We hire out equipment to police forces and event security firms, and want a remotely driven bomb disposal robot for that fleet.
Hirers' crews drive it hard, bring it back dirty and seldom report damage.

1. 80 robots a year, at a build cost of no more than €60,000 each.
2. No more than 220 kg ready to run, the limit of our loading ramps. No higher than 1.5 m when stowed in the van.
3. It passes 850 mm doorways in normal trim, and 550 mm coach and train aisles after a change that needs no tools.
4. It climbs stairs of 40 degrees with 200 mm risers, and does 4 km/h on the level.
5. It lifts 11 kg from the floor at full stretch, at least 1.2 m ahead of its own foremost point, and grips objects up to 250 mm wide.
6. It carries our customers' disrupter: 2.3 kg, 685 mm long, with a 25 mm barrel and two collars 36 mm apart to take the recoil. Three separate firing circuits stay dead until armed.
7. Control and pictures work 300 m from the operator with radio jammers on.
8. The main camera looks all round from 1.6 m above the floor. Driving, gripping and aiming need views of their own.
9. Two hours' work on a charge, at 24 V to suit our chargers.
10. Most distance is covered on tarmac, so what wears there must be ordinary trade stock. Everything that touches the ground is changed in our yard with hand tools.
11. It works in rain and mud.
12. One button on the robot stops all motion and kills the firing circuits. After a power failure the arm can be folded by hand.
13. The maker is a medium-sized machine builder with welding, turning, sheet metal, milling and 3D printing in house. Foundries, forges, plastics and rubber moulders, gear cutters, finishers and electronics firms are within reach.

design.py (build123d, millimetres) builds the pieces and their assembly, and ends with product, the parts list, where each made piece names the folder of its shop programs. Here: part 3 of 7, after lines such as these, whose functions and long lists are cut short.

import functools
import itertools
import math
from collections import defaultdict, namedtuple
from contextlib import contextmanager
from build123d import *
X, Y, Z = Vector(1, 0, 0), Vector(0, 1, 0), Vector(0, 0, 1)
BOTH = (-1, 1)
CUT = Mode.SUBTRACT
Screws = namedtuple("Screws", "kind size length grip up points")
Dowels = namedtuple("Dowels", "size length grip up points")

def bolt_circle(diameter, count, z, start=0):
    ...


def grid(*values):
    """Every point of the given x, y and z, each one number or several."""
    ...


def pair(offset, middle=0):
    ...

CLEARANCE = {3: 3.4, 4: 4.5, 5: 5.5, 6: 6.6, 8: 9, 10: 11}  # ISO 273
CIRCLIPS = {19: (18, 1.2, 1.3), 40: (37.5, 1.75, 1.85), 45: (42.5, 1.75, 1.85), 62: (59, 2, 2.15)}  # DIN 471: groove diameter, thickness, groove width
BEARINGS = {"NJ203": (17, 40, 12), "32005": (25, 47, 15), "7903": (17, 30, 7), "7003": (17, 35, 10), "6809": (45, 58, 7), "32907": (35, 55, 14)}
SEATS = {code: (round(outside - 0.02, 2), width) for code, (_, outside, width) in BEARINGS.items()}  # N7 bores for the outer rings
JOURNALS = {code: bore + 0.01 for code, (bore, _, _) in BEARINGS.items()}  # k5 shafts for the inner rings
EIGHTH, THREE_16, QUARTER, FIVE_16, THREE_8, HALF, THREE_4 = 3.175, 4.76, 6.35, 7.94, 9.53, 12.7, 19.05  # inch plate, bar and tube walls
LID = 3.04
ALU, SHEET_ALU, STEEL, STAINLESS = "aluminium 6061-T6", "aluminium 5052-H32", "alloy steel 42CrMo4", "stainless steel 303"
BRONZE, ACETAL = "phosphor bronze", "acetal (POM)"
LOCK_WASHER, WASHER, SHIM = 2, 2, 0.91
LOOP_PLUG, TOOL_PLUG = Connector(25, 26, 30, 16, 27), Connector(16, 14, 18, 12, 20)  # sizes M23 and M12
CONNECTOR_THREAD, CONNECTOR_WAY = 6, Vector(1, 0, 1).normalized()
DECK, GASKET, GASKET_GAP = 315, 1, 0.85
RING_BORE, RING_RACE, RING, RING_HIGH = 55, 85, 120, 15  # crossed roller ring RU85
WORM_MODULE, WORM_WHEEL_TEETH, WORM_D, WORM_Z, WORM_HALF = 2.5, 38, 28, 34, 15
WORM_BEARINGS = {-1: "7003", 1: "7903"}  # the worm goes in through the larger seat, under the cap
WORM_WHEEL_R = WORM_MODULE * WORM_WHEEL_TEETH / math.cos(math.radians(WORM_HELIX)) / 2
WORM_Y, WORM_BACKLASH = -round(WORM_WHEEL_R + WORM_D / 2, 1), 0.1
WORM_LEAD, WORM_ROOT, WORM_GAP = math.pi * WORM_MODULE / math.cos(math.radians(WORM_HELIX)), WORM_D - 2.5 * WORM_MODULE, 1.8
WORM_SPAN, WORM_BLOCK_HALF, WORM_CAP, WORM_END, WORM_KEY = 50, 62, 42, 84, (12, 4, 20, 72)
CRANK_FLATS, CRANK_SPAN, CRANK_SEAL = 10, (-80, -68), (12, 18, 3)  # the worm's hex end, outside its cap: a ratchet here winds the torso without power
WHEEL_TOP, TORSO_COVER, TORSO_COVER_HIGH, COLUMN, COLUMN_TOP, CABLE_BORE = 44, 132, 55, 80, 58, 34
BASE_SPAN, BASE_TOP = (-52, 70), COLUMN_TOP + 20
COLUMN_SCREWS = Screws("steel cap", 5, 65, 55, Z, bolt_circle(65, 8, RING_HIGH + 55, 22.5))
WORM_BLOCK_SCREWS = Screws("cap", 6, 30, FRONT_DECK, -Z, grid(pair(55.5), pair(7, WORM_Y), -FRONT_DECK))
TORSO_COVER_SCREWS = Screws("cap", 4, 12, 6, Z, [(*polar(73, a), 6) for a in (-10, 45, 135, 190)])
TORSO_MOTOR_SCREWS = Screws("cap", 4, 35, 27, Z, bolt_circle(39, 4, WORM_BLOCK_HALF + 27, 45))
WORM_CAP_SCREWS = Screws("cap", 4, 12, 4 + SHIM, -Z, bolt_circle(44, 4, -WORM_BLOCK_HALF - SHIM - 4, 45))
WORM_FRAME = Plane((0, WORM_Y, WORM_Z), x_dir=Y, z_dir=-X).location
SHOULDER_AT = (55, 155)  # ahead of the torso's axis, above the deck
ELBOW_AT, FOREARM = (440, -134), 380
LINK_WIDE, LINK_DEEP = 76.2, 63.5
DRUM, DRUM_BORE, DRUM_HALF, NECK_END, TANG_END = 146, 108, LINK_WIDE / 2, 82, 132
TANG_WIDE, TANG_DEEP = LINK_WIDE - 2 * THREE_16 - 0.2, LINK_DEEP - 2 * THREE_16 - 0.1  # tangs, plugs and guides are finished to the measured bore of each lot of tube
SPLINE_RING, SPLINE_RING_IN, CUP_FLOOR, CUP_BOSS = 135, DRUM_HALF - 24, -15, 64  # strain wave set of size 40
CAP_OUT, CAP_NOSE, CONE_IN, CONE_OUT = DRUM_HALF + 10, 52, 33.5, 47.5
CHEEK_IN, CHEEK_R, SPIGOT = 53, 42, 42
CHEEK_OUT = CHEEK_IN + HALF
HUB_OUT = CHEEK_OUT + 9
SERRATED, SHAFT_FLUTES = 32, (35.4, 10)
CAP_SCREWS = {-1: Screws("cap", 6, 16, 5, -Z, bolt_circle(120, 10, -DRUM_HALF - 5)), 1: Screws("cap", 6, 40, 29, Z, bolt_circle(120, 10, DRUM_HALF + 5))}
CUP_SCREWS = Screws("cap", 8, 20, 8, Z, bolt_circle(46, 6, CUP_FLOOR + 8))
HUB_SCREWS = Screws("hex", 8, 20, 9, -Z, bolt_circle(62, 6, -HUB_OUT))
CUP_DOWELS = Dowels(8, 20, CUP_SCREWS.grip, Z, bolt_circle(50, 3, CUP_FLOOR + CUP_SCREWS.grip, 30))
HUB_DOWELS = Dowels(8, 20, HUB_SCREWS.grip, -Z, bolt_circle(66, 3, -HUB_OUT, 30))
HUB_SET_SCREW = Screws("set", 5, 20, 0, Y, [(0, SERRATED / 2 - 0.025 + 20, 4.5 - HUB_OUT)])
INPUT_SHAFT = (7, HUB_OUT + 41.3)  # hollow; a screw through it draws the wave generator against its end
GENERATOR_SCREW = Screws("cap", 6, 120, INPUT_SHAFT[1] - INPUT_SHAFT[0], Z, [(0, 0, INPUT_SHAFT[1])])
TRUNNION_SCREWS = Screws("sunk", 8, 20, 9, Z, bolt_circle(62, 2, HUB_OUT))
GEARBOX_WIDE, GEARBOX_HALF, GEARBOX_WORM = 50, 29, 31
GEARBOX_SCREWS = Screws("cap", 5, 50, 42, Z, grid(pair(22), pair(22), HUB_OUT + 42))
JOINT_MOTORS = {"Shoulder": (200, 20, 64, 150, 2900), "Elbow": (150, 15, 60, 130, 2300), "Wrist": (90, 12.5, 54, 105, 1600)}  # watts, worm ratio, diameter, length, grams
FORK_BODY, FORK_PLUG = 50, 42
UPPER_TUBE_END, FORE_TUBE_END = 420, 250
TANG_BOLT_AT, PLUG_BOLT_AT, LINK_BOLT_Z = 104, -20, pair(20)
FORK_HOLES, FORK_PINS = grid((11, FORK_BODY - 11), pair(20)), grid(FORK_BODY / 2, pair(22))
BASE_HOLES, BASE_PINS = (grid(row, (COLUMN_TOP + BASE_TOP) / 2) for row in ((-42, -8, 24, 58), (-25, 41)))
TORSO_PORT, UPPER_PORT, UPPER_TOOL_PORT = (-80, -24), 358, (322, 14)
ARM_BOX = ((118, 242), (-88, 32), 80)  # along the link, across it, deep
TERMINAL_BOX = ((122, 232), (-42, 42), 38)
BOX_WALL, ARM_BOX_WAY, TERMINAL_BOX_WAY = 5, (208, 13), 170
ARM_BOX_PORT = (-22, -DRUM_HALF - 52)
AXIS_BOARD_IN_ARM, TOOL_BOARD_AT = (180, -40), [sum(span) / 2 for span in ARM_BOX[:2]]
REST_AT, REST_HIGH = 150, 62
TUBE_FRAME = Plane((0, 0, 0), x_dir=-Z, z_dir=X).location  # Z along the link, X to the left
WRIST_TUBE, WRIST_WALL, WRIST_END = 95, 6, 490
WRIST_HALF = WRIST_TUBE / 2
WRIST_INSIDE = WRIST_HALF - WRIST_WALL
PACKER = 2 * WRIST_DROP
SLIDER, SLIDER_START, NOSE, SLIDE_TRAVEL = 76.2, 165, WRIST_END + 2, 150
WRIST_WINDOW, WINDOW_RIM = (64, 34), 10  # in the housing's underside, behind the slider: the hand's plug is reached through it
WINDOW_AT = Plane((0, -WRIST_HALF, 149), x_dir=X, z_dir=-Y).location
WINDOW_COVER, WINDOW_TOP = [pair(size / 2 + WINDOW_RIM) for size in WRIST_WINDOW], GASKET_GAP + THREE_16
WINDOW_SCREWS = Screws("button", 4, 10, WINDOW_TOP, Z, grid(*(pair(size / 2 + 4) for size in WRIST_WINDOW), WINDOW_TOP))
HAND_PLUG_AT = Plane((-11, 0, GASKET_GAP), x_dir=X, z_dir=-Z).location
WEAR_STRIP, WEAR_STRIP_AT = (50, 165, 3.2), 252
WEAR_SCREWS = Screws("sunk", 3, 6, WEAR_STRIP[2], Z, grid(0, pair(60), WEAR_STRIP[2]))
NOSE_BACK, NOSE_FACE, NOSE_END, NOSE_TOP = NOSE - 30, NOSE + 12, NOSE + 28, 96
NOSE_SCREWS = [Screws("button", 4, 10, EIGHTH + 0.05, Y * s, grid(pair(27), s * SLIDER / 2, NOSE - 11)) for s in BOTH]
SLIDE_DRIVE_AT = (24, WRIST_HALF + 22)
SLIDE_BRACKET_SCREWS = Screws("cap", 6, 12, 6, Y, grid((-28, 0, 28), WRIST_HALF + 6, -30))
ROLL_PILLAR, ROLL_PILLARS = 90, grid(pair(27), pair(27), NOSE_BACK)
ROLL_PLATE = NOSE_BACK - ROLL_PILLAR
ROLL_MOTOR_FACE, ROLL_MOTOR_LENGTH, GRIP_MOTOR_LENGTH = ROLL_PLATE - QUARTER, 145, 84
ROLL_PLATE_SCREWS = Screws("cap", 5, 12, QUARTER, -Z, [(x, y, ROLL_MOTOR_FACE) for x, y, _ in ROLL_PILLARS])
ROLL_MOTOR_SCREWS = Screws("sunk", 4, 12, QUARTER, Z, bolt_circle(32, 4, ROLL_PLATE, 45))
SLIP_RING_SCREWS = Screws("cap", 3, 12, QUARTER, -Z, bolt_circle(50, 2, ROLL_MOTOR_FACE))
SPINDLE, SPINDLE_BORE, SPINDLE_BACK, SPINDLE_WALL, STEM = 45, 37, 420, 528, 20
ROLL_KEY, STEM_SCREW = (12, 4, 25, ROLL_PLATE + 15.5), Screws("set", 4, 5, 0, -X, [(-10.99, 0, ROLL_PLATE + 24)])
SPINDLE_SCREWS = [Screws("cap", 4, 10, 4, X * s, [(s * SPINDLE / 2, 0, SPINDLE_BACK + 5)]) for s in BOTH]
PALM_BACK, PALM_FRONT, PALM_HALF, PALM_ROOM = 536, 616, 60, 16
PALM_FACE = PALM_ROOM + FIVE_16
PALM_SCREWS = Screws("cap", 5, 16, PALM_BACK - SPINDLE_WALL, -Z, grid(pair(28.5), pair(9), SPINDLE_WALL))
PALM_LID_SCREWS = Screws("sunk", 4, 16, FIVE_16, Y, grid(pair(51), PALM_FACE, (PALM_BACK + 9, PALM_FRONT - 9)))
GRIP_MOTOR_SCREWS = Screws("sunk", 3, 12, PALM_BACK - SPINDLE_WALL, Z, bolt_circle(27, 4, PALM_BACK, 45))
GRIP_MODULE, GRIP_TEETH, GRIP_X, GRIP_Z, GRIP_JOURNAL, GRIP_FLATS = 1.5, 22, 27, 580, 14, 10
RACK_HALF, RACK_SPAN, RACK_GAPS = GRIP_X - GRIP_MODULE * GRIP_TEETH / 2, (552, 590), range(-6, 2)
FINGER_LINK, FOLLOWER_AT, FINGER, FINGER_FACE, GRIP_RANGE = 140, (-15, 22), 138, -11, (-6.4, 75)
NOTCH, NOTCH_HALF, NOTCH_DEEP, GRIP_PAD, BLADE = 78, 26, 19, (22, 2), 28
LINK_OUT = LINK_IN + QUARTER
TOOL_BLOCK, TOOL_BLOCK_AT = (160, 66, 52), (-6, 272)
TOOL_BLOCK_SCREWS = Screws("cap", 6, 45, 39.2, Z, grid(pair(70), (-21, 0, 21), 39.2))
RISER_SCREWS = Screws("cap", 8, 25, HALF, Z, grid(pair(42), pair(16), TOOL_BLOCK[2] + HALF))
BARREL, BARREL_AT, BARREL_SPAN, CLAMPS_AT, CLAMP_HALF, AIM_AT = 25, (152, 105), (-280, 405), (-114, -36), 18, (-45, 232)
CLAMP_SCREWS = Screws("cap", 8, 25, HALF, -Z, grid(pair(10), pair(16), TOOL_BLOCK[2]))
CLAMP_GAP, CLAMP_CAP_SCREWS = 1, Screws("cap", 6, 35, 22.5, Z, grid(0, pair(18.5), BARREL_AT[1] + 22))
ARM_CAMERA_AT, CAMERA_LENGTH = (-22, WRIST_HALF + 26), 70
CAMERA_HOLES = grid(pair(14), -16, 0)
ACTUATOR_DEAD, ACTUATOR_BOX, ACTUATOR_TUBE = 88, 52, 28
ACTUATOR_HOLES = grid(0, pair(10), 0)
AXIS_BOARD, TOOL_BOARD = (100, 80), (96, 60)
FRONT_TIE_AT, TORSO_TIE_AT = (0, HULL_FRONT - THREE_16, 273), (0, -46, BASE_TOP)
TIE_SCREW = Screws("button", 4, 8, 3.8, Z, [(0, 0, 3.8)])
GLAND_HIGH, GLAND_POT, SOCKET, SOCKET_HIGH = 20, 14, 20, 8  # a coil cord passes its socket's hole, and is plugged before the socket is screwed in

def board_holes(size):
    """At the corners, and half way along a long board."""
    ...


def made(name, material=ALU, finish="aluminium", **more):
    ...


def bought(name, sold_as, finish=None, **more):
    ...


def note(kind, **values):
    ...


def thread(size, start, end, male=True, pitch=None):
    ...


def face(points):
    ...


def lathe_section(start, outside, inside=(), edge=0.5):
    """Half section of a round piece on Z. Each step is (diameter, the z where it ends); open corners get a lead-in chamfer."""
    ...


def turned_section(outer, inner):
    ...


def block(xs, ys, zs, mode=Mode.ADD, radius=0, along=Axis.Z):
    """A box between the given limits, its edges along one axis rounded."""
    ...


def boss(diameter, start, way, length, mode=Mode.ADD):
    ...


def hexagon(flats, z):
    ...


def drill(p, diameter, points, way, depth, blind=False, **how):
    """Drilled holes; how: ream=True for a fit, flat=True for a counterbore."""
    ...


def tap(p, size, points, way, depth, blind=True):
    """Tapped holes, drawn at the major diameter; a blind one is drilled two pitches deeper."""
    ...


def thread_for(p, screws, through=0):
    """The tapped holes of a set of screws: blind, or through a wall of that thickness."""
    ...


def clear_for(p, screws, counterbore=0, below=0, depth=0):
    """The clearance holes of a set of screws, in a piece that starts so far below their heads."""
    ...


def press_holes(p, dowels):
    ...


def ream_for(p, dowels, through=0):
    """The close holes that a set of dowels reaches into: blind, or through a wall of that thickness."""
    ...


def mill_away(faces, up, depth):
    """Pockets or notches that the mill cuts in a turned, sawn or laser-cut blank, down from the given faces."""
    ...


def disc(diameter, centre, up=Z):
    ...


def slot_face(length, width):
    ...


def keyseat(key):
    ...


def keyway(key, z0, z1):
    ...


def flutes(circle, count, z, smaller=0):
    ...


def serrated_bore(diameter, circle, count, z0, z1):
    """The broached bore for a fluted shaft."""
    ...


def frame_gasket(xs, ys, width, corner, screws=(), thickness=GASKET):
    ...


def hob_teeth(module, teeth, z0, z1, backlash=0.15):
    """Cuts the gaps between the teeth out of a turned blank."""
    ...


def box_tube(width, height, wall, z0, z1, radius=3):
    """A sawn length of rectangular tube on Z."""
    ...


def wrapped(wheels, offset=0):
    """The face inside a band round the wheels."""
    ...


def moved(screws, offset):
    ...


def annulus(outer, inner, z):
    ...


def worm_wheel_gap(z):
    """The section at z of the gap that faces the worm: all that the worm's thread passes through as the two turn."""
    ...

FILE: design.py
@bought("Worm wheel", "throated worm wheel, module 2.5, 38 teeth, for a right-handed one-start worm of 28, spun-cast CuSn12Ni, bored and drilled to order", "bronze", material=BRONZE)
def make_worm_wheel():  # the flanks bear 360 MPa at 130 N m and 510 at the peak, of the bronze's 520 (ISO/TS 14521)
    low = 2 * WORM_Z - WHEEL_TOP
    gap = Solid.make_loft([worm_wheel_gap(WORM_Z + (WHEEL_TOP + 0.5 - WORM_Z) * k / 2) for k in range(-2, 3)])
    with BuildPart() as p:
        revolve(lathe_section(RING_HIGH - 3, [(RING_BORE - 0.05, RING_HIGH), (78, low), (round(2 * WORM_WHEEL_R + 3 * WORM_MODULE), WHEEL_TOP)], [(48, WHEEL_TOP)]), Axis.Z)
        with Locations((0, 0, WORM_Z)):
            Torus(-WORM_Y, WORM_D / 2 - WORM_MODULE, mode=CUT)
        add([gap.rotate(Axis.Z, 360 * k / WORM_WHEEL_TEETH) for k in range(WORM_WHEEL_TEETH)], mode=CUT)
        drill(p, CLEARANCE[5], [(x, y, WHEEL_TOP) for x, y, _ in COLUMN_SCREWS.points], -Z, WHEEL_TOP - RING_HIGH)
    return p.part


@made("Worm", STEEL, "steel")
def make_worm():
    journal, shank, nose = JOURNALS["7903"] / 2, 10.5, WORM_KEY[0] / 2 - 0.015
    first, last = (s * (WORM_SPAN + BEARINGS[code][2]) for s, code in WORM_BEARINGS.items())
    root, tip = WORM_ROOT / 2, WORM_D / 2 + WORM_MODULE
    mouth = WORM_GAP / 2 + (tip + 0.3 - root) * math.tan(math.radians(20))
    gap = face([(root, 0, -WORM_GAP / 2), (tip + 0.3, 0, -mouth), (tip + 0.3, 0, mouth), (root, 0, WORM_GAP / 2)])
    turn = Solid.sweep(gap, Wire([Edge.make_helix(WORM_LEAD, WORM_LEAD, WORM_D / 2)]), is_frenet=True)
    half = [(tip, WORM_HALF), (shank, WORM_HALF + tip - shank), (shank, WORM_SPAN), (journal, WORM_SPAN)]  # the thread runs out in a chamfer at each end
    crank, tail = CRANK_SEAL[0] / 2, CRANK_SPAN[0]
    outline = [(crank - 0.5, tail), (crank, tail + 0.5), (crank, first), (journal - 0.3, first), (journal, first + 0.3), *[(r, -z) for r, z in half[::-1]], *half,
               (journal, last - 0.3), (journal - 0.3, last), (nose, last), (nose, WORM_END - 0.3), (nose - 0.3, WORM_END)]
    with BuildPart() as p:
        revolve(turned_section(outline, [(0, tail), (0, WORM_END)]), Axis.Z)
        for k in range(-4, 3):
            add(Pos(0, 0, (k + 0.5) * WORM_LEAD) * turn, mode=CUT)
        keyseat(WORM_KEY)
        flat = CRANK_FLATS / 2 - 0.025
        beside = face([(flat, -9, tail), (9, -9, tail), (9, 9, tail), (flat, 9, tail)])
        for k in range(6):
            mill_away([Rot(0, 0, 60 * k) * beside], -Z, CRANK_SPAN[1] - tail)
    return p.part


def on_worm_axis(screws):
    return screws._replace(up=-X * screws.up.Z, points=[(WORM_FRAME * Pos(q)).position for q in screws.points])


@made("Worm block")
def make_worm_block():
    with BuildPart() as p:
        block(pair(WORM_BLOCK_HALF), pair(22, WORM_Y), (0, TORSO_COVER_HIGH))
        boss(TORSO_COVER + 0.4, (0, 0, 0), Z, TORSO_COVER_HIGH, CUT)
        block(pair(WORM_SPAN - 1), (WORM_Y - 18, 0), (0, WORM_Z + 18), CUT, 7)
        for s, code in WORM_BEARINGS.items():
            boss(SEATS[code][0], (-s * WORM_BLOCK_HALF, WORM_Y, WORM_Z), X * s, 21, CUT)
        thread_for(p, WORM_BLOCK_SCREWS)
        for screws in (TORSO_MOTOR_SCREWS, WORM_CAP_SCREWS):
            thread_for(p, on_worm_axis(screws))
    return p.part


@made("Worm cap")
def make_worm_cap():
    _, seat, width = BEARINGS[WORM_BEARINGS[-1]]
    nose = (0, 0, -WORM_SPAN - width)
    with BuildPart() as p:
        block(pair(WORM_CAP / 2), pair(WORM_CAP / 2), (-WORM_BLOCK_HALF - WORM_CAP_SCREWS.grip, -WORM_BLOCK_HALF - SHIM), radius=5)
        boss(seat - 0.1, nose, -Z, WORM_BLOCK_HALF + SHIM + nose[2])
        boss(seat - 6, nose, -Z, 2, CUT)
        boss(CRANK_SEAL[0] + 1, nose, -Z, 8, CUT)
        boss(CRANK_SEAL[1], (0, 0, -WORM_BLOCK_HALF - WORM_CAP_SCREWS.grip), Z, CRANK_SEAL[2], CUT)
        clear_for(p, WORM_CAP_SCREWS, depth=WORM_CAP_SCREWS.grip - SHIM)
    return p.part


@made("Worm shim", "stainless steel 304", "stainless steel")
def make_worm_shim():  # its thickness sets the preload of the worm's bearings
    with BuildPart() as p:
        block(pair(WORM_CAP / 2), pair(WORM_CAP / 2), (-WORM_BLOCK_HALF - SHIM, -WORM_BLOCK_HALF), radius=5)
        boss(BEARINGS[WORM_BEARINGS[-1]][1] + 0.3, (0, 0, -WORM_BLOCK_HALF), -Z, SHIM, CUT)
        clear_for(p, WORM_CAP_SCREWS, below=WORM_CAP_SCREWS.grip - SHIM)
    return p.part


TORSO_MOTOR = "flat back-drivable planetary gear motor 24 V 80 W 48:1, keyed hollow shaft 12, with multi-turn absolute encoder"


@bought("Torso gearmotor", TORSO_MOTOR, "zinc steel", grams=620)
def make_torso_gearmotor():
    _, seat, width = BEARINGS["7903"]
    ring = WORM_BLOCK_HALF + TORSO_MOTOR_SCREWS.grip
    with BuildPart() as p:
        revolve(lathe_section(WORM_SPAN + width, [(seat - 0.1, WORM_BLOCK_HALF), (46, 126), (24, 129)], [(25, WORM_BLOCK_HALF), (20.1, WORM_END + 2), (0, 129)], 1), Axis.Z)
        clear_for(p, TORSO_MOTOR_SCREWS)
        drill(p, 9, TORSO_MOTOR_SCREWS.points, Z, 129 - ring)
    return p.part


def flatted_shaft(diameter, z0, z1, flat_span, flat):
    """A motor's output shaft, with a flat on +X for a set screw."""
    with BuildPart() as p:
        revolve(lathe_section(z0, [(diameter - 0.02, z1)]), Axis.Z)
        block((flat, diameter), pair(diameter), flat_span, CUT)
    return p.part


@bought("Torso gearmotor output", TORSO_MOTOR, "steel", material="steel C45")
def make_torso_gearmotor_output():
    start, end = WORM_BLOCK_HALF - 2, WORM_END + 1.9
    with BuildPart() as p:
        revolve(lathe_section(start, [(20, end)], [(WORM_KEY[0], end)]), Axis.Z)
        keyway(WORM_KEY, start, end)
    return p.part


@made("Torso cover")
def make_torso_cover():
    with BuildPart() as p:
        with BuildSketch() as foot:
            Circle(TORSO_COVER / 2)
            with Locations(*[q[:2] for q in TORSO_COVER_SCREWS.points]):
                Circle(8)
            fillet(foot.vertices().filter_by(lambda v: abs(math.hypot(v.X, v.Y) - TORSO_COVER / 2) < 0.01 and abs(v.Y) > 0.01), 7)
        extrude(amount=TORSO_COVER_SCREWS.grip)
        boss(TORSO_COVER, (0, 0, 0), Z, TORSO_COVER_HIGH)
        boss(RING + 3, (0, 0, 0), Z, WORM_Z + 15, CUT)
        block(pair(WORM_SPAN + 10), (-TORSO_COVER, WORM_Y + 19), (0, WORM_Z + 15), CUT)
        block(pair(WORM_SPAN + 10), (-TORSO_COVER, WORM_Y + 10), (0, WORM_Z + 17), CUT)
        Hole(46)
        clear_for(p, TORSO_COVER_SCREWS)
    return p.part


@made("Torso column")
def make_torso_column():
    with BuildPart() as p:
        revolve(lathe_section(WHEEL_TOP - 4, [(47.94, WHEEL_TOP), (COLUMN, COLUMN_TOP), (47.94, COLUMN_TOP + 3)], [(CABLE_BORE, COLUMN_TOP + 3)]), Axis.Z)
        drill(p, CLEARANCE[5], [(x, y, COLUMN_TOP) for x, y, _ in COLUMN_SCREWS.points], -Z, COLUMN_TOP - WHEEL_TOP)
    return p.part


@made("Torso base")
def make_torso_base():
    with BuildPart() as p:
        block(pair(CHEEK_IN), BASE_SPAN, (COLUMN_TOP, BASE_TOP))
        boss(CABLE_BORE, (0, 0, COLUMN_TOP), Z, BASE_TOP, CUT)
        boss(48, (0, 0, COLUMN_TOP), Z, 4, CUT)
        head = COLUMN_SCREWS.points[0][2]
        clear_for(p, COLUMN_SCREWS, BASE_TOP - head, depth=head - COLUMN_TOP)
        thread_for(p, moved(TIE_SCREW, TORSO_TIE_AT))
        for s in BOTH:
            tap(p, 8, [(s * CHEEK_IN, y, z) for y, z in BASE_HOLES], -X * s, 15)
            ream_for(p, placed(cheek_dowels(BASE_PINS, s), Plane.YZ.location))
    return p.part


# ======== The drum joint of shoulder, elbow and wrist
def link_bolts(x, side):
    grip = WASHER + THREE_16 + 0.05
    return Screws("hex", 10, 20, grip, Y * side, grid(x, side * (TANG_DEEP / 2 + grip), LINK_BOLT_Z))


def cheek_dowels(points, side):
    return Dowels(10, 24, HALF, Z * side, [(x, y, side * CHEEK_OUT) for x, y in points])

@made("Drum")
def make_drum():
    with BuildPart() as p:
        with BuildSketch() as outline:
            Circle(DRUM / 2)
            Rectangle(NECK_END, LINK_DEEP, align=(Align.MIN, Align.CENTER))
            fillet(outline.vertices().filter_by(lambda v: 0 < v.X < NECK_END - 1), 10)
            Circle(DRUM_BORE / 2, mode=CUT)
        extrude(amount=DRUM_HALF, both=True)
        block((NECK_END, TANG_END), pair(TANG_DEEP / 2), pair(TANG_WIDE / 2), radius=2, along=Axis.X)
        boss(SPLINE_RING, (0, 0, SPLINE_RING_IN), Z, DRUM_HALF, CUT)
        for side in BOTH:
            thread_for(p, CAP_SCREWS[side])
            thread_for(p, link_bolts(TANG_BOLT_AT, side))
    return p.part


@made("Drum cap")
def make_drum_cap():
    with BuildPart() as p:
        revolve(lathe_section(CONE_IN - 2.5, [(70, DRUM_HALF - 2), (DRUM_BORE - 0.08, DRUM_HALF), (DRUM, CAP_OUT), (88, CAP_NOSE)], [(49, CONE_IN), (SEATS["32907"][0], CAP_NOSE)]), Axis.Z)
        clear_for(p, CAP_SCREWS[1], 5, depth=5)
        tap(p, 6, bolt_circle(126, 2, CAP_OUT, 18), -Z, CAP_OUT - DRUM_HALF, False)  # for jacking the cap off
    return p.part


STRAIN_WAVE = "strain wave reducer component set, size 40, 120:1"


@bought("Circular spline", STRAIN_WAVE, "steel", grams=900)
def make_circular_spline():
    with BuildPart() as p:
        revolve(lathe_section(SPLINE_RING_IN, [(SPLINE_RING - 0.05, DRUM_HALF)], [(103, DRUM_HALF - 2.5), (DRUM_BORE, DRUM_HALF)]), Axis.Z)
        clear_for(p, CAP_SCREWS[1], below=5)
    return p.part


@bought("Flexspline", STRAIN_WAVE, "steel", grams=300)
def make_flexspline():
    with BuildPart() as p:
        revolve(lathe_section(CUP_FLOOR, [(102.6, 34)], [(100.6, 34)], 0), Axis.Z)
        revolve(lathe_section(CUP_FLOOR, [(101, CUP_FLOOR + 1), (CUP_BOSS, CUP_FLOOR + CUP_SCREWS.grip)], [(28, CUP_FLOOR + CUP_SCREWS.grip)], 0), Axis.Z)
        clear_for(p, CUP_SCREWS)
        press_holes(p, CUP_DOWELS)
    return p.part


@bought("Wave generator", STRAIN_WAVE, "steel", grams=500)
def make_wave_generator():
    with BuildPart() as p:
        revolve(lathe_section(INPUT_SHAFT[0] - 9, [(24, 4), (32, 15), (100.4, 30)], [(0, INPUT_SHAFT[0]), (14, 30)]), Axis.Z)
        block((5.5, 8), pair(6), (INPUT_SHAFT[0], 30))
        thread_for(p, GENERATOR_SCREW, 9)
    return p.part


@made("Spline shaft", STEEL, "#8c8468 zinc steel")
def make_spline_shaft():
    flange = CUP_FLOOR - 13
    with BuildPart() as p:
        revolve(lathe_section(-HUB_OUT, [(SERRATED - 0.05, -CONE_OUT + 0.5), (JOURNALS["32907"], -CONE_IN), (40, flange), (CUP_BOSS, CUP_FLOOR), (27.96, CUP_FLOOR + 5)]), Axis.Z)
        mill_away(flutes(*SHAFT_FLUTES, -HUB_OUT), -Z, 19)
        thread_for(p, CUP_SCREWS, CUP_FLOOR - flange)
        ream_for(p, CUP_DOWELS, CUP_FLOOR - flange)
    return p.part


@made("Spline hub", STEEL, "zinc steel")
def make_spline_hub():
    splined = -HUB_OUT + 18
    with BuildPart() as p:
        revolve(lathe_section(-HUB_OUT, [(2 * CHEEK_R - 2, -CHEEK_OUT), (SPIGOT - 0.05, -CONE_OUT)], [(28, splined), (SERRATED + 1, -CONE_OUT)]), Axis.Z)
        serrated_bore(SERRATED, *SHAFT_FLUTES, -HUB_OUT, splined)
        clear_for(p, HUB_SCREWS)
        press_holes(p, HUB_DOWELS)
        tap(p, 5, [(0, CHEEK_R - 1, HUB_SET_SCREW.points[0][2])], -Y, CHEEK_R - SERRATED / 2 + 1, False)
    return p.part


@made("Trunnion", STEEL, "zinc steel")
def make_trunnion():
    flange = HUB_OUT - CHEEK_OUT - SHIM
    with BuildPart() as p:
        revolve(lathe_section(CONE_IN, [(JOURNALS["32907"], CONE_OUT), (SPIGOT - 0.05, HUB_OUT - flange), (2 * CHEEK_R, HUB_OUT)], [(24, HUB_OUT)]), Axis.Z)
        clear_for(p, TRUNNION_SCREWS, depth=flange)
        thread_for(p, GEARBOX_SCREWS, flange)
    return p.part


@made("Trunnion shim", "stainless steel 304", "stainless steel")
def make_trunnion_shim():  # its thickness sets the preload of the taper roller bearings
    with BuildPart() as p:
        extrude(annulus(2 * CHEEK_R - 1, SPIGOT + 0.5, CHEEK_OUT), SHIM, dir=Z)
        clear_for(p, TRUNNION_SCREWS, below=TRUNNION_SCREWS.grip - SHIM)
    return p.part


def joint_motor_name(joint):
    watts, ratio = JOINT_MOTORS[joint][:2]
    return f"worm gear motor 24 V {watts} W {ratio}:1 with slip clutch, 24 V spring brake with hand release, cranking socket, and a multi-turn absolute encoder on its hollow output shaft"


@bought("{0} gearmotor", joint_motor_name, "zinc steel", grams=lambda joint: JOINT_MOTORS[joint][4])
def make_joint_gearmotor(joint):
    diameter, length = JOINT_MOTORS[joint][2:4]
    axis = Plane((GEARBOX_HALF, -GEARBOX_WORM, HUB_OUT + GEARBOX_WIDE / 2 + 2), z_dir=X).location
    with BuildPart() as p:
        block(pair(GEARBOX_HALF), (-GEARBOX_WORM - 20, GEARBOX_HALF), (HUB_OUT, HUB_OUT + GEARBOX_WIDE), radius=6)
        add(axis * Solid.revolve(lathe_section(0, [(38, 14), (diameter, 24), (diameter - 3, length - 20), (diameter, length), (34, length + 10)], edge=1.5), 360, Axis.Z))
        extrude(axis * hexagon(6, length + 10), -8, mode=CUT)  # with the brake's release held, a key here winds the joint without power
        add(axis * Solid.make_box(6, 6, 7, Plane((-3, -diameter / 2 + 3, length))))
        for q in grid(-16, -GEARBOX_WORM - 20, pair(13, HUB_OUT + GEARBOX_WIDE / 2)):  # the sunk heads of the housing's own screws
            head = Plane(q, z_dir=Y).location
            extrude([head * annulus(8, 7, 0), head * hexagon(3, 0)], 3, dir=Y, mode=CUT)
        boss(23.95, (0, 0, HUB_OUT), -Z, 3)
        boss(14.1, (0, 0, HUB_OUT - 3), Z, GEARBOX_WIDE + 3, CUT)
        boss(20, (0, 0, INPUT_SHAFT[1] - 3), Z, GEARBOX_WIDE, CUT)
        clear_for(p, GEARBOX_SCREWS, GEARBOX_WIDE - GEARBOX_SCREWS.grip)
    return p.part


@bought("{0} gearmotor output", joint_motor_name, "steel", material="steel C45")
def make_joint_gearmotor_output(joint):
    with BuildPart() as p:
        add(flatted_shaft(14, *INPUT_SHAFT, (INPUT_SHAFT[0], 30.5), 5.49))
        for z in (HUB_OUT - 6, INPUT_SHAFT[1] - 2.9):
            boss(18, (0, 0, z), Z, 2.9)
        clear_for(p, GENERATOR_SCREW)
    return p.part


@bought("Gearbox cap", "press-in cover cap 36 for a 20 mm bore", "zinc steel", material="steel DC01")
def make_gearbox_cap():
    with BuildPart() as p:
        revolve(lathe_section(-5, [(20.04, 0), (36, 3)], [(17, 0), (0, 3)]), Axis.Z)
    return p.part


def cheek(outline, joint, port=None):
    """One side of a fork, with the joint's axis at its origin."""
    holes, pins = CHEEK_HOLES[joint]
    with BuildPart() as p:
        extrude(outline, HALF, dir=Z)
        mill_away([disc(SPIGOT, (0, 0, HALF))], Z, HALF)
        tap(p, 8, [(x, y, HALF) for x, y, _ in HUB_SCREWS.points], -Z, HALF, False)
        drill(p, CLEARANCE[8], [(x, y, HALF) for x, y in holes], -Z, HALF)
        press_holes(p, moved(cheek_dowels(pins, 1), -Z * CHEEK_IN))
        drill(p, HUB_DOWELS.size, [(x, y, HALF) for x, y, _ in HUB_DOWELS.points], -Z, HALF, ream=True)
        if port:
            tap(p, LOOP_PLUG.thread, [(*port, HALF)], -Z, HALF, False)
    return p.part


CHEEK_HOLES = {  # for its screws, and for its dowels
    "Shoulder": [[(y - SHOULDER_AT[0], z - SHOULDER_AT[1]) for y, z in holes] for holes in (BASE_HOLES, BASE_PINS)],
    "Elbow": [[(y - ELBOW_AT[1], ELBOW_AT[0] - UPPER_TUBE_END - x) for x, y in holes] for holes in (FORK_HOLES, FORK_PINS)],
    "Wrist": [[(x + FORE_TUBE_END - FOREARM, y) for x, y in holes] for holes in (FORK_HOLES, FORK_PINS)],
}


@made("Shoulder cheek")
def make_shoulder_cheek():
    (rear, front), low = (y - SHOULDER_AT[0] for y in BASE_SPAN), COLUMN_TOP - SHOULDER_AT[1]
    return cheek(wrapped([(rear + 3, low + 3, 3), (front - 3, low + 3, 3), (0, 0, CHEEK_R), (rear + 20, TORSO_PORT[1], 20)]), "Shoulder", TORSO_PORT)


@made("Elbow cheek")
def make_elbow_cheek():
    far, near = LINK_DEEP / 2 - ELBOW_AT[1], ELBOW_AT[0] - UPPER_TUBE_END
    return cheek(wrapped([(0, 0, CHEEK_R), (far - 5, near - FORK_BODY + 5, 5), (far - 5, near + 5, 5)]), "Elbow")


@made("Wrist cheek")
def make_wrist_cheek():
    rear = FORE_TUBE_END - FOREARM
    return cheek(wrapped([(0, 0, CHEEK_R), (rear + 3, LINK_DEEP / 2 - 3, 3), (rear + 3, 3 - LINK_DEEP / 2, 3)]), "Wrist")


# ======== Upper arm and forearm
@made("Fork block")
def make_fork_block():
    with BuildPart() as p:
        block((0, FORK_BODY), pair(LINK_DEEP / 2), pair(CHEEK_IN))
        block((-FORK_PLUG, 0), pair(TANG_DEEP / 2), pair(TANG_WIDE / 2), radius=2, along=Axis.X)
        block((8, FORK_BODY), pair(24), pair(28), CUT, 10, Axis.X)
        for side in BOTH:
            thread_for(p, link_bolts(PLUG_BOLT_AT, side))
            tap(p, 8, [(x, y, side * CHEEK_IN) for x, y in FORK_HOLES], -Z * side, 15)
            ream_for(p, cheek_dowels(FORK_PINS, side))
    return p.part


def box_screws(box):
    return Screws("cap", 5, 10, BOX_WALL, -Z, grid((TANG_END + 12, TANG_END + 52) if box is ARM_BOX else pair(26, TERMINAL_BOX_WAY), 14, -DRUM_HALF - BOX_WALL))


def lid_screws(box):
    (x0, x1), (y0, y1), deep = box
    outside = ARM_LID if box is ARM_BOX else TERMINAL_LID
    return Screws("button", 4, 12, -DRUM_HALF - deep - outside, -Z, grid((x0 + 5.5, x1 - 5.5), (y0 + 5.5, y1 - 5.5), outside))


REST_SCREWS = Screws("cap", 6, 12, 7, -Y, grid(REST_AT + 20, -LINK_DEEP / 2 - 7, LINK_BOLT_Z))


def in_tube(screws):
    """Screws of a link's frame, in the frame of its tube."""
    back = TUBE_FRAME.inverse()
    return screws._replace(up=(back * Pos(screws.up)).position, points=[(back * Pos(q)).position for q in screws.points])


def link_tube(p, end, box):
    box_tube(LINK_WIDE, LINK_DEEP, THREE_16, NECK_END, end)
    for x, side in itertools.product((TANG_BOLT_AT, end + PLUG_BOLT_AT), BOTH):
        clear_for(p, in_tube(link_bolts(x, side)), below=WASHER, depth=THREE_16)
    thread_for(p, in_tube(box_screws(box)), THREE_16)


@made("Upper arm tube")
def make_upper_arm_tube():
    with BuildPart() as p:
        link_tube(p, UPPER_TUBE_END, ARM_BOX)
        thread_for(p, in_tube(REST_SCREWS), THREE_16)
        drill(p, 24, [(DRUM_HALF, *ARM_BOX_WAY[::-1])], -X, THREE_16)
        tap(p, 16, [(-DRUM_HALF, 0, UPPER_PORT)], X, THREE_16, False)
        tap(p, LOOP_PLUG.thread, [(DRUM_HALF, 0, UPPER_PORT)], -X, THREE_16, False)
        tap(p, TOOL_PLUG.thread, [(DRUM_HALF, *UPPER_TOOL_PORT[::-1])], -X, THREE_16, False)
    return p.part


@made("Forearm tube")
def make_forearm_tube():
    with BuildPart() as p:
        link_tube(p, FORE_TUBE_END, TERMINAL_BOX)
        drill(p, 20, [(DRUM_HALF, 0, TERMINAL_BOX_WAY)], -X, THREE_16)
        tap(p, 16, [(-DRUM_HALF, 0, TERMINAL_BOX_WAY)], X, THREE_16, False)
    return p.part


def side_box(box, long_wall=BOX_WALL):
    """Bedded on its tube with sealant."""
    (x0, x1), (y0, y1), deep = box
    block((x0, x1), (y0, y1), (-DRUM_HALF - deep, -DRUM_HALF), radius=3)
    block((x0 + BOX_WALL, x1 - BOX_WALL), (y0 + long_wall, y1 - long_wall), (-DRUM_HALF - deep, -DRUM_HALF - BOX_WALL), CUT, 13)


@made("Arm box")
def make_arm_box():
    with BuildPart() as p:
        side_box(ARM_BOX)
        extrude(Plane((ARM_BOX[0][1], sum(ARM_BOX[1]) / 2, -DRUM_HALF - 52), x_dir=Y, z_dir=X).location * slot_face(50, 8), 2, dir=-X, mode=CUT)
        clear_for(p, box_screws(ARM_BOX))
        thread_for(p, lid_screws(ARM_BOX))
        drill(p, 24, [(*ARM_BOX_WAY, -DRUM_HALF)], -Z, BOX_WALL)
        tap(p, 3, [(AXIS_BOARD_IN_ARM[0] + x, AXIS_BOARD_IN_ARM[1] + y, -DRUM_HALF) for x, y, _ in board_holes(AXIS_BOARD)], -Z, BOX_WALL, False)
        tap(p, LOOP_PLUG.thread, [(ARM_BOX[0][0], *ARM_BOX_PORT)], X, BOX_WALL, False)
    return p.part


TERMINAL_PORT, TERMINAL_TOOL_PORT = grid(TERMINAL_BOX[0][0], (-11, 17), -DRUM_HALF - TERMINAL_BOX[2] / 2 - 1)


@made("Terminal box")
def make_terminal_box():
    with BuildPart() as p:
        side_box(TERMINAL_BOX, BOX_WALL + 1)
        clear_for(p, box_screws(TERMINAL_BOX))
        thread_for(p, lid_screws(TERMINAL_BOX))
        thread_for(p, TERMINAL_EDGE_SCREWS)
        drill(p, 20, [(TERMINAL_BOX_WAY, 0, -DRUM_HALF)], -Z, BOX_WALL)
        tap(p, LOOP_PLUG.thread, [TERMINAL_PORT], X, CONNECTOR_THREAD, False)
        tap(p, TOOL_PLUG.thread, [TERMINAL_TOOL_PORT], X, CONNECTOR_THREAD, False)
    return p.part


ARM_LID = -DRUM_HALF - ARM_BOX[2] - GASKET_GAP - THREE_16
TERMINAL_LID = -DRUM_HALF - TERMINAL_BOX[2] - GASKET_GAP - LID
TERMINAL_EDGE_SCREWS = Screws("button", 3, 10, LID + GASKET_GAP, -Z, grid(pair(17, sum(TERMINAL_BOX[0]) / 2), pair(TERMINAL_BOX[1][1] - 2.8), TERMINAL_LID))
STRIPS_AT = grid(sum(ARM_BOX[0]) / 2, pair(40, sum(ARM_BOX[1]) / 2), ARM_LID)
STRIP_SCREWS = Screws("button", 3, 6, 3, Z, grid(pair(40), 0, 3))
POST_COLOURS, POST_ROWS = ("Red", "Black", "Red"), [grid((142, 160, 178), y, TERMINAL_LID) for y in pair(22)]  # one tool circuit a row
WRIST_LOOP_PORT, WRIST_TOOL_LOOP_PORT = grid(208, (4, -24), TERMINAL_LID)


@made("Arm box lid", SHEET_ALU)
def make_arm_box_lid():
    with BuildPart() as p:
        block(*ARM_BOX[:2], (ARM_LID, ARM_LID + THREE_16), radius=3)
        clear_for(p, lid_screws(ARM_BOX), depth=THREE_16)
        drill(p, 12, STRIPS_AT, Z, THREE_16)
        tap(p, 3, [(x + q[0], y, z) for x, y, z in STRIPS_AT for q in STRIP_SCREWS.points], Z, THREE_16, False)
        tap(p, 3, [(TOOL_BOARD_AT[0] + x, TOOL_BOARD_AT[1] + y, ARM_LID) for x, y, _ in board_holes(TOOL_BOARD)], Z, THREE_16, False)
    return p.part


@made("Terminal plate", SHEET_ALU)
def make_terminal_plate():
    with BuildPart() as p:
        block(*TERMINAL_BOX[:2], (TERMINAL_LID, TERMINAL_LID + LID), radius=3)
        for screws in (lid_screws(TERMINAL_BOX), TERMINAL_EDGE_SCREWS):
            clear_for(p, screws, depth=LID)
        tap(p, 6, POST_ROWS[0] + POST_ROWS[1], Z, LID, False)
        tap(p, LOOP_PLUG.thread, [WRIST_LOOP_PORT], Z, LID, False)
        tap(p, TOOL_PLUG.thread, [WRIST_TOOL_LOOP_PORT], Z, LID, False)
    return p.part


def gasket_holes(*sets):
    return [(screws.size + 0.2, x, y) for screws in sets for x, y, _ in screws.points]


@made("Arm box gasket", "rubber EPDM", "black rubber")
def make_arm_box_gasket():
    return frame_gasket(*ARM_BOX[:2], BOX_WALL, 13, gasket_holes(lid_screws(ARM_BOX)))


@made("Terminal gasket", "rubber EPDM", "black rubber")
def make_terminal_gasket():
    return frame_gasket(*TERMINAL_BOX[:2], BOX_WALL + 1, 13, gasket_holes(lid_screws(TERMINAL_BOX), TERMINAL_EDGE_SCREWS))


@bought("Accessory strip", "sealed four-way spring terminal strip, panel mounting", "black plastic", material="PA6", grams=35)
def make_accessory_strip():
    with BuildPart() as p:
        block(pair(45), pair(11), (0, 3), radius=3)
        block(pair(35), pair(11), (3, 14))
        for x in (-26, -9, 9, 26):
            block(pair(6, x), pair(8), (14, 21), radius=2)
        boss(11, (0, 0, 0), -Z, 6)
        clear_for(p, STRIP_SCREWS)
    return p.part


@bought("{0} terminal", "insulated binding post, M6 body", lambda colour: {"Red": "#c4202a plastic", "Black": "black plastic"}[colour], material="PA6", grams=8)
def make_terminal(colour):
    with BuildPart() as p:
        revolve(lathe_section(-7, [(6, 0), (14, 4), (9, 9), (12, 22)], [(0, 12), (4, 22)]), Axis.Z)
        thread(6, (0, 0, 0), (0, 0, -7))
    return p.part


@made("Forearm rest")
def make_forearm_rest():
    top = -LINK_DEEP / 2
    with BuildPart() as p:
        block(pair(8, REST_AT), (top - REST_HIGH, top), pair(30))
        block((REST_AT, REST_AT + 30), (top - REST_SCREWS.grip, top), pair(30))
        clear_for(p, REST_SCREWS)
    return p.part


@made("Rest pad", "rubber EPDM", "black rubber")
def make_rest_pad():
    with BuildPart() as p:
        block(pair(8), pair(30), (0, 12), radius=2)
    return p.part


# ======== Wrist housing and slide
def actuator_name(stroke):
    return f"linear actuator 24 V {30 if stroke > SLIDE_TRAVEL else 40} W, {330 if stroke > SLIDE_TRAVEL else 750} N, stroke {stroke}, self-locking screw, with end switches{'' if stroke > SLIDE_TRAVEL else ' and a cranking socket'}"


def actuator_screws(grip):
    return Screws("cap", 5, 4 * math.ceil(grip / 4 + 1.7), grip, -Z, [(x, y, -grip) for x, y, _ in ACTUATOR_HOLES])


def rod_screw(stroke, grip):
    return Screws("cap", 8, 5 * round(grip / 5) + 10, grip, Z, [(0, 0, stroke + ACTUATOR_DEAD + grip)])


def placed(screws, place):
    return screws._replace(up=(place * Pos(screws.up)).position - place.position, points=[(place * Pos(q)).position for q in screws.points])


@bought("Actuator {0}", actuator_name, "aluminium", grams=lambda stroke: 350 + stroke)
def make_actuator(stroke):
    mouth = stroke + ACTUATOR_DEAD - 12
    with BuildPart() as p:
        block(pair(19), pair(19), (0, ACTUATOR_BOX), radius=5)
        boss(ACTUATOR_TUBE, (0, 0, 0), Z, mouth)
        boss(24.1, (0, 0, 40), Z, stroke + 20, CUT)
        boss(18.1, (0, 0, 40), Z, mouth, CUT)
        tap(p, 5, ACTUATOR_HOLES, Z, 13)
    return p.part


@bought("Actuator {0} motor", actuator_name, "black paint", grams=330)
def make_actuator_motor(stroke):
    with BuildPart() as p:
        add(Plane((19, 0, 26), z_dir=X).location * Solid.revolve(lathe_section(0, [(36, 6), (42, 62), (14, 65)], edge=2), 360, Axis.Z))
        if stroke == SLIDE_TRAVEL:  # a key here draws the hand in without power
            extrude(Plane((19, 0, 26), z_dir=X).location * hexagon(6, 65), -8, mode=CUT)
    return p.part


@bought("Actuator {0} rod", actuator_name, "stainless steel", grams=lambda stroke: 60 + stroke // 2)
def make_actuator_rod(stroke):
    with BuildPart() as p:
        revolve(lathe_section(40, [(24, 60), (18, stroke + ACTUATOR_DEAD)]), Axis.Z)
        tap(p, 8, [(0, 0, stroke + ACTUATOR_DEAD)], -Z, 16)
    return p.part


SLIDE_BASE = NOSE - SLIDE_TRAVEL - ACTUATOR_DEAD
SLIDE_DRIVE = Pos(*SLIDE_DRIVE_AT, SLIDE_BASE) * Rot(0, 0, 90)
WRIST_BOLTS = [Screws("hex", 10, length, WASHER + grip + 0.05, Y * s, grid(LINK_BOLT_Z, s * (WRIST_HALF + WASHER), TANG_BOLT_AT)) for s, length, grip in ((1, 20, WRIST_WALL), (-1, 50, WRIST_WALL + PACKER))]
TOOL_BLOCKS = {s: Plane((s * WRIST_HALF, *TOOL_BLOCK_AT), x_dir=Z, z_dir=X * s).location for s in BOTH}
WEAR_STRIPS = [Rot(0, 0, 90 * k) * Plane((SLIDER / 2, 0, WEAR_STRIP_AT), x_dir=Y, z_dir=X).location for k in range(4)]
WRIST_PORT, WRIST_TOOL_PORT = grid(WRIST_HALF, (2, -26), 150)
WRIST_GLAND_AT, WRIST_POSTS = (-22, WRIST_HALF, 150), grid((33, 17, 1), WRIST_HALF, 146)
ARM_CAMERA_SCREWS = Screws("cap", 4, 20, NOSE_FACE - NOSE, Z, [(x + ARM_CAMERA_AT[0], y + ARM_CAMERA_AT[1], NOSE_FACE) for x, y, _ in CAMERA_HOLES])


@made("Wrist housing")
def make_wrist_housing():
    with BuildPart() as p:
        box_tube(WRIST_TUBE, WRIST_TUBE, WRIST_WALL, NECK_END, WRIST_END)
        mill_away([WINDOW_AT * slot_face(*WRIST_WINDOW)], -Y, WRIST_WALL)
        thread_for(p, placed(WINDOW_SCREWS, WINDOW_AT), WRIST_WALL)
        for screws in WRIST_BOLTS:
            clear_for(p, screws, below=WASHER, depth=WRIST_WALL)
        for screws in (moved(SLIDE_BRACKET_SCREWS, Z * SLIDE_BASE), *(placed(TOOL_BLOCK_SCREWS, place) for place in TOOL_BLOCKS.values())):
            thread_for(p, screws, WRIST_WALL)
        tap(p, LOOP_PLUG.thread, [WRIST_PORT], -X, WRIST_WALL, False)
        tap(p, TOOL_PLUG.thread, [WRIST_TOOL_PORT], -X, WRIST_WALL, False)
        tap(p, 16, [WRIST_GLAND_AT], -Y, WRIST_WALL, False)
        tap(p, 6, WRIST_POSTS, -Y, WRIST_WALL, False)
    return p.part


@made("Window cover", SHEET_ALU)
def make_window_cover():
    with BuildPart() as p:
        block(*WINDOW_COVER, (GASKET_GAP, WINDOW_TOP), radius=3)
        clear_for(p, WINDOW_SCREWS, depth=THREE_16)
        thread_for(p, placed(TIE_SCREW, HAND_PLUG_AT), THREE_16)
    return p.part


@made("Window gasket", "rubber EPDM", "black rubber")
def make_window_gasket():
    return frame_gasket(*WINDOW_COVER, WINDOW_RIM, 13, gasket_holes(WINDOW_SCREWS))


@made("Wrist packer")
def make_wrist_packer():
    with BuildPart() as p:
        block(pair(WRIST_INSIDE - 0.5), (-WRIST_INSIDE, PACKER - WRIST_INSIDE), (NECK_END, TANG_END - 6))
        clear_for(p, WRIST_BOLTS[1], below=WASHER + WRIST_WALL, depth=PACKER)
    return p.part


@made("Slider")
def make_slider():
    with BuildPart() as p:
        box_tube(SLIDER, SLIDER, EIGHTH, SLIDER_START, NOSE)
        for place in WEAR_STRIPS:
            thread_for(p, placed(WEAR_SCREWS, place), EIGHTH)
        for screws in NOSE_SCREWS:
            clear_for(p, screws, depth=EIGHTH)
    return p.part


@made("Wear strip", ACETAL, "white plastic")
def make_wear_strip():
    width, length, thickness = WEAR_STRIP
    with BuildPart() as p:
        block(pair(width / 2), pair(length / 2), (0, thickness), radius=4)
        clear_for(p, WEAR_SCREWS)
    return p.part


@made("Slide bracket")
def make_slide_bracket():
    with BuildPart() as p:
        block(pair(44), (WRIST_HALF, NOSE_TOP), (-8, 0))
        block(pair(44), (WRIST_HALF, WRIST_HALF + SLIDE_BRACKET_SCREWS.grip), (-40, 0))
        clear_for(p, SLIDE_BRACKET_SCREWS)
        tap(p, SOCKET, [(*ARM_CAMERA_AT, 0)], -Z, 8, False)
        clear_for(p, placed(actuator_screws(8), Pos(0, 0, -SLIDE_BASE) * SLIDE_DRIVE))
    return p.part


@made("Roll housing")
def make_roll_housing():
    seat, width = SEATS["6809"]
    plug = SLIDER / 2 - EIGHTH - 0.05
    with BuildPart() as p:
        block(pair(plug), pair(plug), (NOSE_BACK, NOSE), radius=2)
        block(pair(WRIST_HALF), (-WRIST_HALF, NOSE_TOP), (NOSE, NOSE_FACE), radius=8)
        boss(70, (0, 0, NOSE), Z, NOSE_END - NOSE)
        boss(seat - 4, (0, 0, NOSE_BACK), Z, NOSE_END - NOSE_BACK, CUT)
        for z, way in ((NOSE_BACK, Z), (NOSE_END, -Z)):
            boss(seat, (0, 0, z), way, width, CUT)
        drill(p, 22, [(*ARM_CAMERA_AT, NOSE_FACE)], -Z, NOSE_FACE - NOSE)
        clear_for(p, ARM_CAMERA_SCREWS)
        clear_for(p, placed(rod_screw(SLIDE_TRAVEL, NOSE_FACE - NOSE), SLIDE_DRIVE))
        tap(p, 5, ROLL_PILLARS, Z, 9)
        for screws in NOSE_SCREWS:
            thread_for(p, screws)
    return p.part


@made("Roll spindle", STAINLESS, "stainless steel")
def make_roll_spindle():
    (groove, _, gap), journal = CIRCLIPS[SPINDLE], JOURNALS["6809"]
    with BuildPart() as p:
        revolve(lathe_section(SPINDLE_BACK, [(journal, NOSE_BACK - gap), (groove, NOSE_BACK), (journal, NOSE_END), (49, SPINDLE_WALL), (72, PALM_BACK)], [(SPINDLE_BORE, SPINDLE_WALL), (14, PALM_BACK)]), Axis.Z)
        clear_for(p, PALM_SCREWS)
        clear_for(p, GRIP_MOTOR_SCREWS)
        for screws in SPINDLE_SCREWS:
            clear_for(p, screws, depth=5)
    return p.part


@made("Roll coupler", STAINLESS, "stainless steel")
def make_roll_coupler():
    end = SPINDLE_BACK + 10
    with BuildPart() as p:
        revolve(lathe_section(ROLL_PLATE + 1, [(STEM, SPINDLE_BACK - 3), (SPINDLE, SPINDLE_BACK), (SPINDLE_BORE - 0.06, end)], [(12, ROLL_PLATE + 30), (14, end)]), Axis.Z)
        keyway(ROLL_KEY, ROLL_PLATE + 1, end)
        drill(p, 5, [(0, 14, end)], -Z, 13)
        tap(p, 4, [(-STEM / 2, 0, STEM_SCREW.points[0][2])], X, 4.6, False)
        for screws in SPINDLE_SCREWS:
            thread_for(p, screws)
    return p.part


@made("Roll motor plate")
def make_roll_motor_plate():  # its edges pass the motor's torque to the slider
    half = SLIDER / 2 - EIGHTH - 0.2
    with BuildPart() as p:
        block(pair(half), pair(half), (ROLL_MOTOR_FACE, ROLL_PLATE), radius=4)
        drill(p, 16, [(0, 0, ROLL_PLATE)], -Z, QUARTER)
        drill(p, 8, [(0, 26, ROLL_PLATE)], -Z, QUARTER)
        for screws in (ROLL_PLATE_SCREWS, ROLL_MOTOR_SCREWS, SLIP_RING_SCREWS):
            clear_for(p, screws)
    return p.part


def planetary_case(diameter, length, shaft, face_z, screws):
    """A round gearmotor behind its mounting face."""
    with BuildPart() as p:
        revolve(lathe_section(face_z - length, [(diameter - 2, face_z - 0.45 * length), (diameter, face_z)], [(0, face_z - 20), (shaft + 0.1, face_z)]), Axis.Z)
        thread_for(p, screws)
    return p.part


ROLL_MOTOR = "planetary gear motor 24 V 40 W 400:1 with 24 V spring brake of 0.1 N m"  # holds 40 N m at the gripper without power
GRIP_MOTOR = "planetary gear motor 24 V 40 W 53:1 with thrust bearings and an M10 screw spindle"
SLIP_RING = "through-bore slip ring, bore 20, two ways of 5 A"


@bought("Roll gearmotor", ROLL_MOTOR, "zinc steel", grams=920)
def make_roll_gearmotor():
    return planetary_case(42, ROLL_MOTOR_LENGTH, 12, ROLL_MOTOR_FACE, ROLL_MOTOR_SCREWS)


@bought("Roll gearmotor output", ROLL_MOTOR, "steel", material="steel C45")
def make_roll_gearmotor_output():
    with BuildPart() as p:
        revolve(lathe_section(ROLL_MOTOR_FACE - 19.9, [(ROLL_KEY[0] - 0.03, ROLL_PLATE + 30)]), Axis.Z)
        keyseat(ROLL_KEY)
    return p.part


@bought("Grip gearmotor", GRIP_MOTOR, "zinc steel", grams=480)
def make_grip_gearmotor():
    return planetary_case(36, GRIP_MOTOR_LENGTH, 10, SPINDLE_WALL, GRIP_MOTOR_SCREWS)


@bought("Grip gearmotor screw", GRIP_MOTOR, "steel", material="steel C45")
def make_grip_gearmotor_screw():
    with BuildPart() as p:
        revolve(lathe_section(SPINDLE_WALL - 19.9, [(10, PALM_FRONT - 12)]), Axis.Z)
        thread(10, (0, 0, PALM_BACK + 6), (0, 0, PALM_FRONT - 12))
    return p.part


@bought("Slip ring", SLIP_RING, "black plastic", grams=70)
def make_slip_ring():
    with BuildPart() as p:
        revolve(lathe_section(ROLL_PLATE, [(58, ROLL_PLATE + 17)], [(34.1, ROLL_PLATE + 17)]), Axis.Z)
        thread_for(p, SLIP_RING_SCREWS)
    return p.part


@bought("Slip ring rotor", SLIP_RING, "black plastic", grams=30, material="PA6")
def make_slip_ring_rotor():
    with BuildPart() as p:
        revolve(lathe_section(ROLL_PLATE + 1, [(34, ROLL_PLATE + 19)], [(STEM + 0.1, ROLL_PLATE + 19)]), Axis.Z)
    return p.part


# ======== Gripper
@made("Palm")
def make_palm():
    with BuildPart() as p:
        block(pair(PALM_HALF), (-PALM_FACE, PALM_ROOM), (PALM_BACK, PALM_FRONT), radius=3, along=Axis.Y)
        with BuildSketch(Plane.XZ) as room:
            with Locations((0, (PALM_BACK + PALM_FRONT) / 2 + 2.5)):
                Rectangle(2 * RACK_HALF + 17, PALM_FRONT - PALM_BACK - 11)
            with Locations(*grid(pair(GRIP_X), GRIP_Z)):
                Circle(19.5)
            fillet(room.vertices().filter_by(lambda v: abs(v.X) < GRIP_X), 6.6)
        extrude(amount=PALM_ROOM, both=True, mode=CUT)
        drill(p, 16, grid(pair(GRIP_X), -PALM_ROOM, GRIP_Z), -Y, FIVE_16, ream=True)
        drill(p, 12, [(0, 0, PALM_BACK)], Z, 8.5)
        thread_for(p, PALM_SCREWS)
        thread_for(p, PALM_LID_SCREWS)
    return p.part


@made("Palm lid")
def make_palm_lid():
    with BuildPart() as p:
        block(pair(PALM_HALF), (PALM_ROOM, PALM_FACE), (PALM_BACK, PALM_FRONT), radius=3, along=Axis.Y)
        drill(p, 16, grid(pair(GRIP_X), PALM_FACE, GRIP_Z), -Y, FIVE_16, ream=True)
        tap(p, 6, grid(pair(GRIP_X + FOLLOWER_AT[1]), PALM_FACE, GRIP_Z + FOLLOWER_AT[0]), -Y, FIVE_16, False)
        clear_for(p, PALM_LID_SCREWS)
    return p.part

@made("Grip rack", BRONZE, "bronze")
def make_grip_rack():
    tip, root, pitch, slope = RACK_HALF + GRIP_MODULE, RACK_HALF - 1.25 * GRIP_MODULE, math.pi * GRIP_MODULE, math.tan(math.radians(20))
    wide, narrow = (pitch / 4 + 0.05 + (x - RACK_HALF) * slope for x in (tip, root))
    with BuildPart() as p:
        block(pair(tip), pair(PALM_ROOM - 0.05), RACK_SPAN)
        note("undrilled", shape=p.part)
        for s, k in itertools.product(BOTH, RACK_GAPS):
            z = GRIP_Z + (k + 0.5) * pitch
            extrude(face([(s * root, 0, z - narrow), (s * tip, 0, z - wide), (s * tip, 0, z + wide), (s * root, 0, z + narrow)]), PALM_ROOM, both=True, mode=CUT)
        tap(p, 10, [(0, 0, RACK_SPAN[0])], Z, RACK_SPAN[1] - RACK_SPAN[0], False)
    return p.part


@made("Grip pinion", STEEL, "zinc steel")
def make_grip_pinion():
    half, journal = PALM_ROOM - 0.15, GRIP_JOURNAL - 0.04
    with BuildPart() as p:
        revolve(lathe_section(-LINK_OUT, [(journal, -half), (GRIP_MODULE * (GRIP_TEETH + 2), half), (journal, LINK_OUT)], edge=0.3), Axis.Z)
        hob_teeth(GRIP_MODULE, GRIP_TEETH, -half, half, backlash=0.1)
        for s in BOTH:
            flats = [face([(x, side * y, s * LINK_OUT) for x, y in ((-16, GRIP_FLATS / 2), (16, GRIP_FLATS / 2), (16, 16), (-16, 16))]) for side in BOTH]
            mill_away(flats, Z * s, QUARTER)
        for s in BOTH:
            tap(p, 5, [(0, 0, s * LINK_OUT)], -Z * s, 11)
    return p.part


@made("Finger link", "aluminium 7075-T6")
def make_finger_link():
    with BuildPart() as p:
        with BuildSketch() as socket:
            Circle(GRIP_JOURNAL / 2 + 0.05)
            Rectangle(2 * GRIP_JOURNAL, GRIP_FLATS + 0.1, mode=Mode.INTERSECT)
        extrude(Pos(FINGER_LINK / 2, 0) * slot_face(FINGER_LINK + 21, 21), QUARTER, dir=Z)
        boss(25, (0, 0, 0), Z, QUARTER)
        extrude(socket.sketch, QUARTER, mode=CUT)
        drill(p, 8, [(FINGER_LINK, 0, QUARTER)], -Z, QUARTER, ream=True)
    return p.part


@made("Follower link")
def make_follower_link():
    with BuildPart() as p:
        extrude(Pos(FINGER_LINK / 2, 0) * slot_face(FINGER_LINK + 14, 14), QUARTER, dir=Z)
        drill(p, 8, grid((0, FINGER_LINK), 0, QUARTER), -Z, QUARTER, ream=True)
    return p.part


def shoulder_screw(shoulder):
    with BuildPart() as p:
        revolve(lathe_section(-7.5, [(6, 0), (7.96, shoulder), (13, shoulder + 3.5)], edge=0.2), Axis.Z)
        extrude(hexagon(4, shoulder + 3.5), -2.5, mode=CUT)
        thread(6, (0, 0, 0), (0, 0, -7.5))
    return p.part


@bought("Link pin", "shoulder screw, shoulder 8 x 6.8, M6", "stainless steel", material="stainless steel 303")
def make_link_pin():
    return shoulder_screw(6.8)


@made("Finger")
def make_finger():
    knuckle = wrapped([(0, 0, -FINGER_FACE), (8, 25, 6), (*FOLLOWER_AT, 9), (-18, FINGER_FACE + 6, 6)])
    with BuildPart() as p:
        with BuildSketch() as blade:
            Polygon((0, FINGER_FACE), (NOTCH - NOTCH_HALF, FINGER_FACE), (NOTCH, FINGER_FACE + NOTCH_DEEP), (NOTCH + NOTCH_HALF, FINGER_FACE), (FINGER, FINGER_FACE),
                    (FINGER, 0), (108, 4), (NOTCH, 24), (48, 10), (0, 16), align=None)
            fillet(blade.vertices().filter_by(lambda v: 0 < v.X < FINGER), 7)
            fillet(blade.vertices().filter_by(lambda v: v.X > FINGER - 0.1), 2)
            with Locations(*grid((112, 120, 128), FINGER_FACE - 6.2)):
                Circle(7, mode=CUT)
            add(knuckle)
            fillet(blade.vertices().sort_by_distance((13, 14))[0], 7)
        extrude(amount=BLADE / 2, both=True)
        extrude(knuckle, PALM_FACE, both=True)
        for s in BOTH:
            tap(p, 6, [(*q, s * PALM_FACE) for q in ((0, 0), FOLLOWER_AT)], -Z * s, 10)
    return p.part


@made("Grip pad", "rubber NBR", "#5f6059 rubber")
def make_grip_pad():  # lines one flank of a finger's notch
    with BuildPart() as p:
        block(pair(BLADE / 2 - 1), pair(GRIP_PAD[0] / 2), (0, GRIP_PAD[1]), radius=2)
    return p.part


# ======== Tool mounts and arm cameras
@made("Tool block")
def make_tool_block():
    length, height, depth = TOOL_BLOCK
    with BuildPart() as p:
        block(pair(length / 2), pair(height / 2), (0, depth), radius=2)
        block(pair(60), pair(27), (0, depth - 20), CUT, 10)
        boss(32, (-10, 8, depth), -Z, 10, CUT)
        drill(p, 14, [(-10, 8, depth - 10)], -Z, 10)
        drill(p, 5, [(22, 8, depth)], -Z, 8, True)
        for s in BOTH:
            drill(p, 12, grid(pair(32), s * height / 2, depth - 10), -Y * s, 6, True)
        clear_for(p, TOOL_BLOCK_SCREWS, depth - TOOL_BLOCK_SCREWS.grip)
        thread_for(p, RISER_SCREWS, 20)
    return p.part


AIM_SCREWS = Screws("cap", 4, 20, HALF, -Z, [(AIM_AT[0] + x, AIM_AT[1], TOOL_BLOCK[2]) for x in (-50, -20)])


@made("Tool riser")
def make_tool_riser():
    with BuildPart() as p:
        extrude(Pos(0, 0, TOOL_BLOCK[2]) * wrapped([(-46, -22, 10), (46, -22, 10), (46, 24, 10), (AIM_AT[0] - 6, AIM_AT[1] + 4, 10), (AIM_AT[0] - 56, AIM_AT[1] + 4, 10),
                                                    (CLAMPS_AT[0], BARREL_AT[0], 34)]), HALF, dir=Z)
        boss(64, (-34, 80, TOOL_BLOCK[2]), Z, HALF, CUT)
        for screws in (RISER_SCREWS, AIM_SCREWS, *(moved(CLAMP_SCREWS, (x, BARREL_AT[0], 0)) for x in CLAMPS_AT)):
            clear_for(p, screws)
    return p.part


def clamp_half(z0, z1):
    block(pair(CLAMP_HALF), pair(25), (z0, z1))
    boss(BARREL, (CLAMP_HALF, 0, BARREL_AT[1]), -X, 2 * CLAMP_HALF, CUT)


@made("Tool clamp")
def make_tool_clamp():
    with BuildPart() as p:
        clamp_half(TOOL_BLOCK[2] + HALF, BARREL_AT[1] - CLAMP_GAP / 2)
        for screws in (CLAMP_SCREWS, CLAMP_CAP_SCREWS):
            thread_for(p, screws)
    return p.part
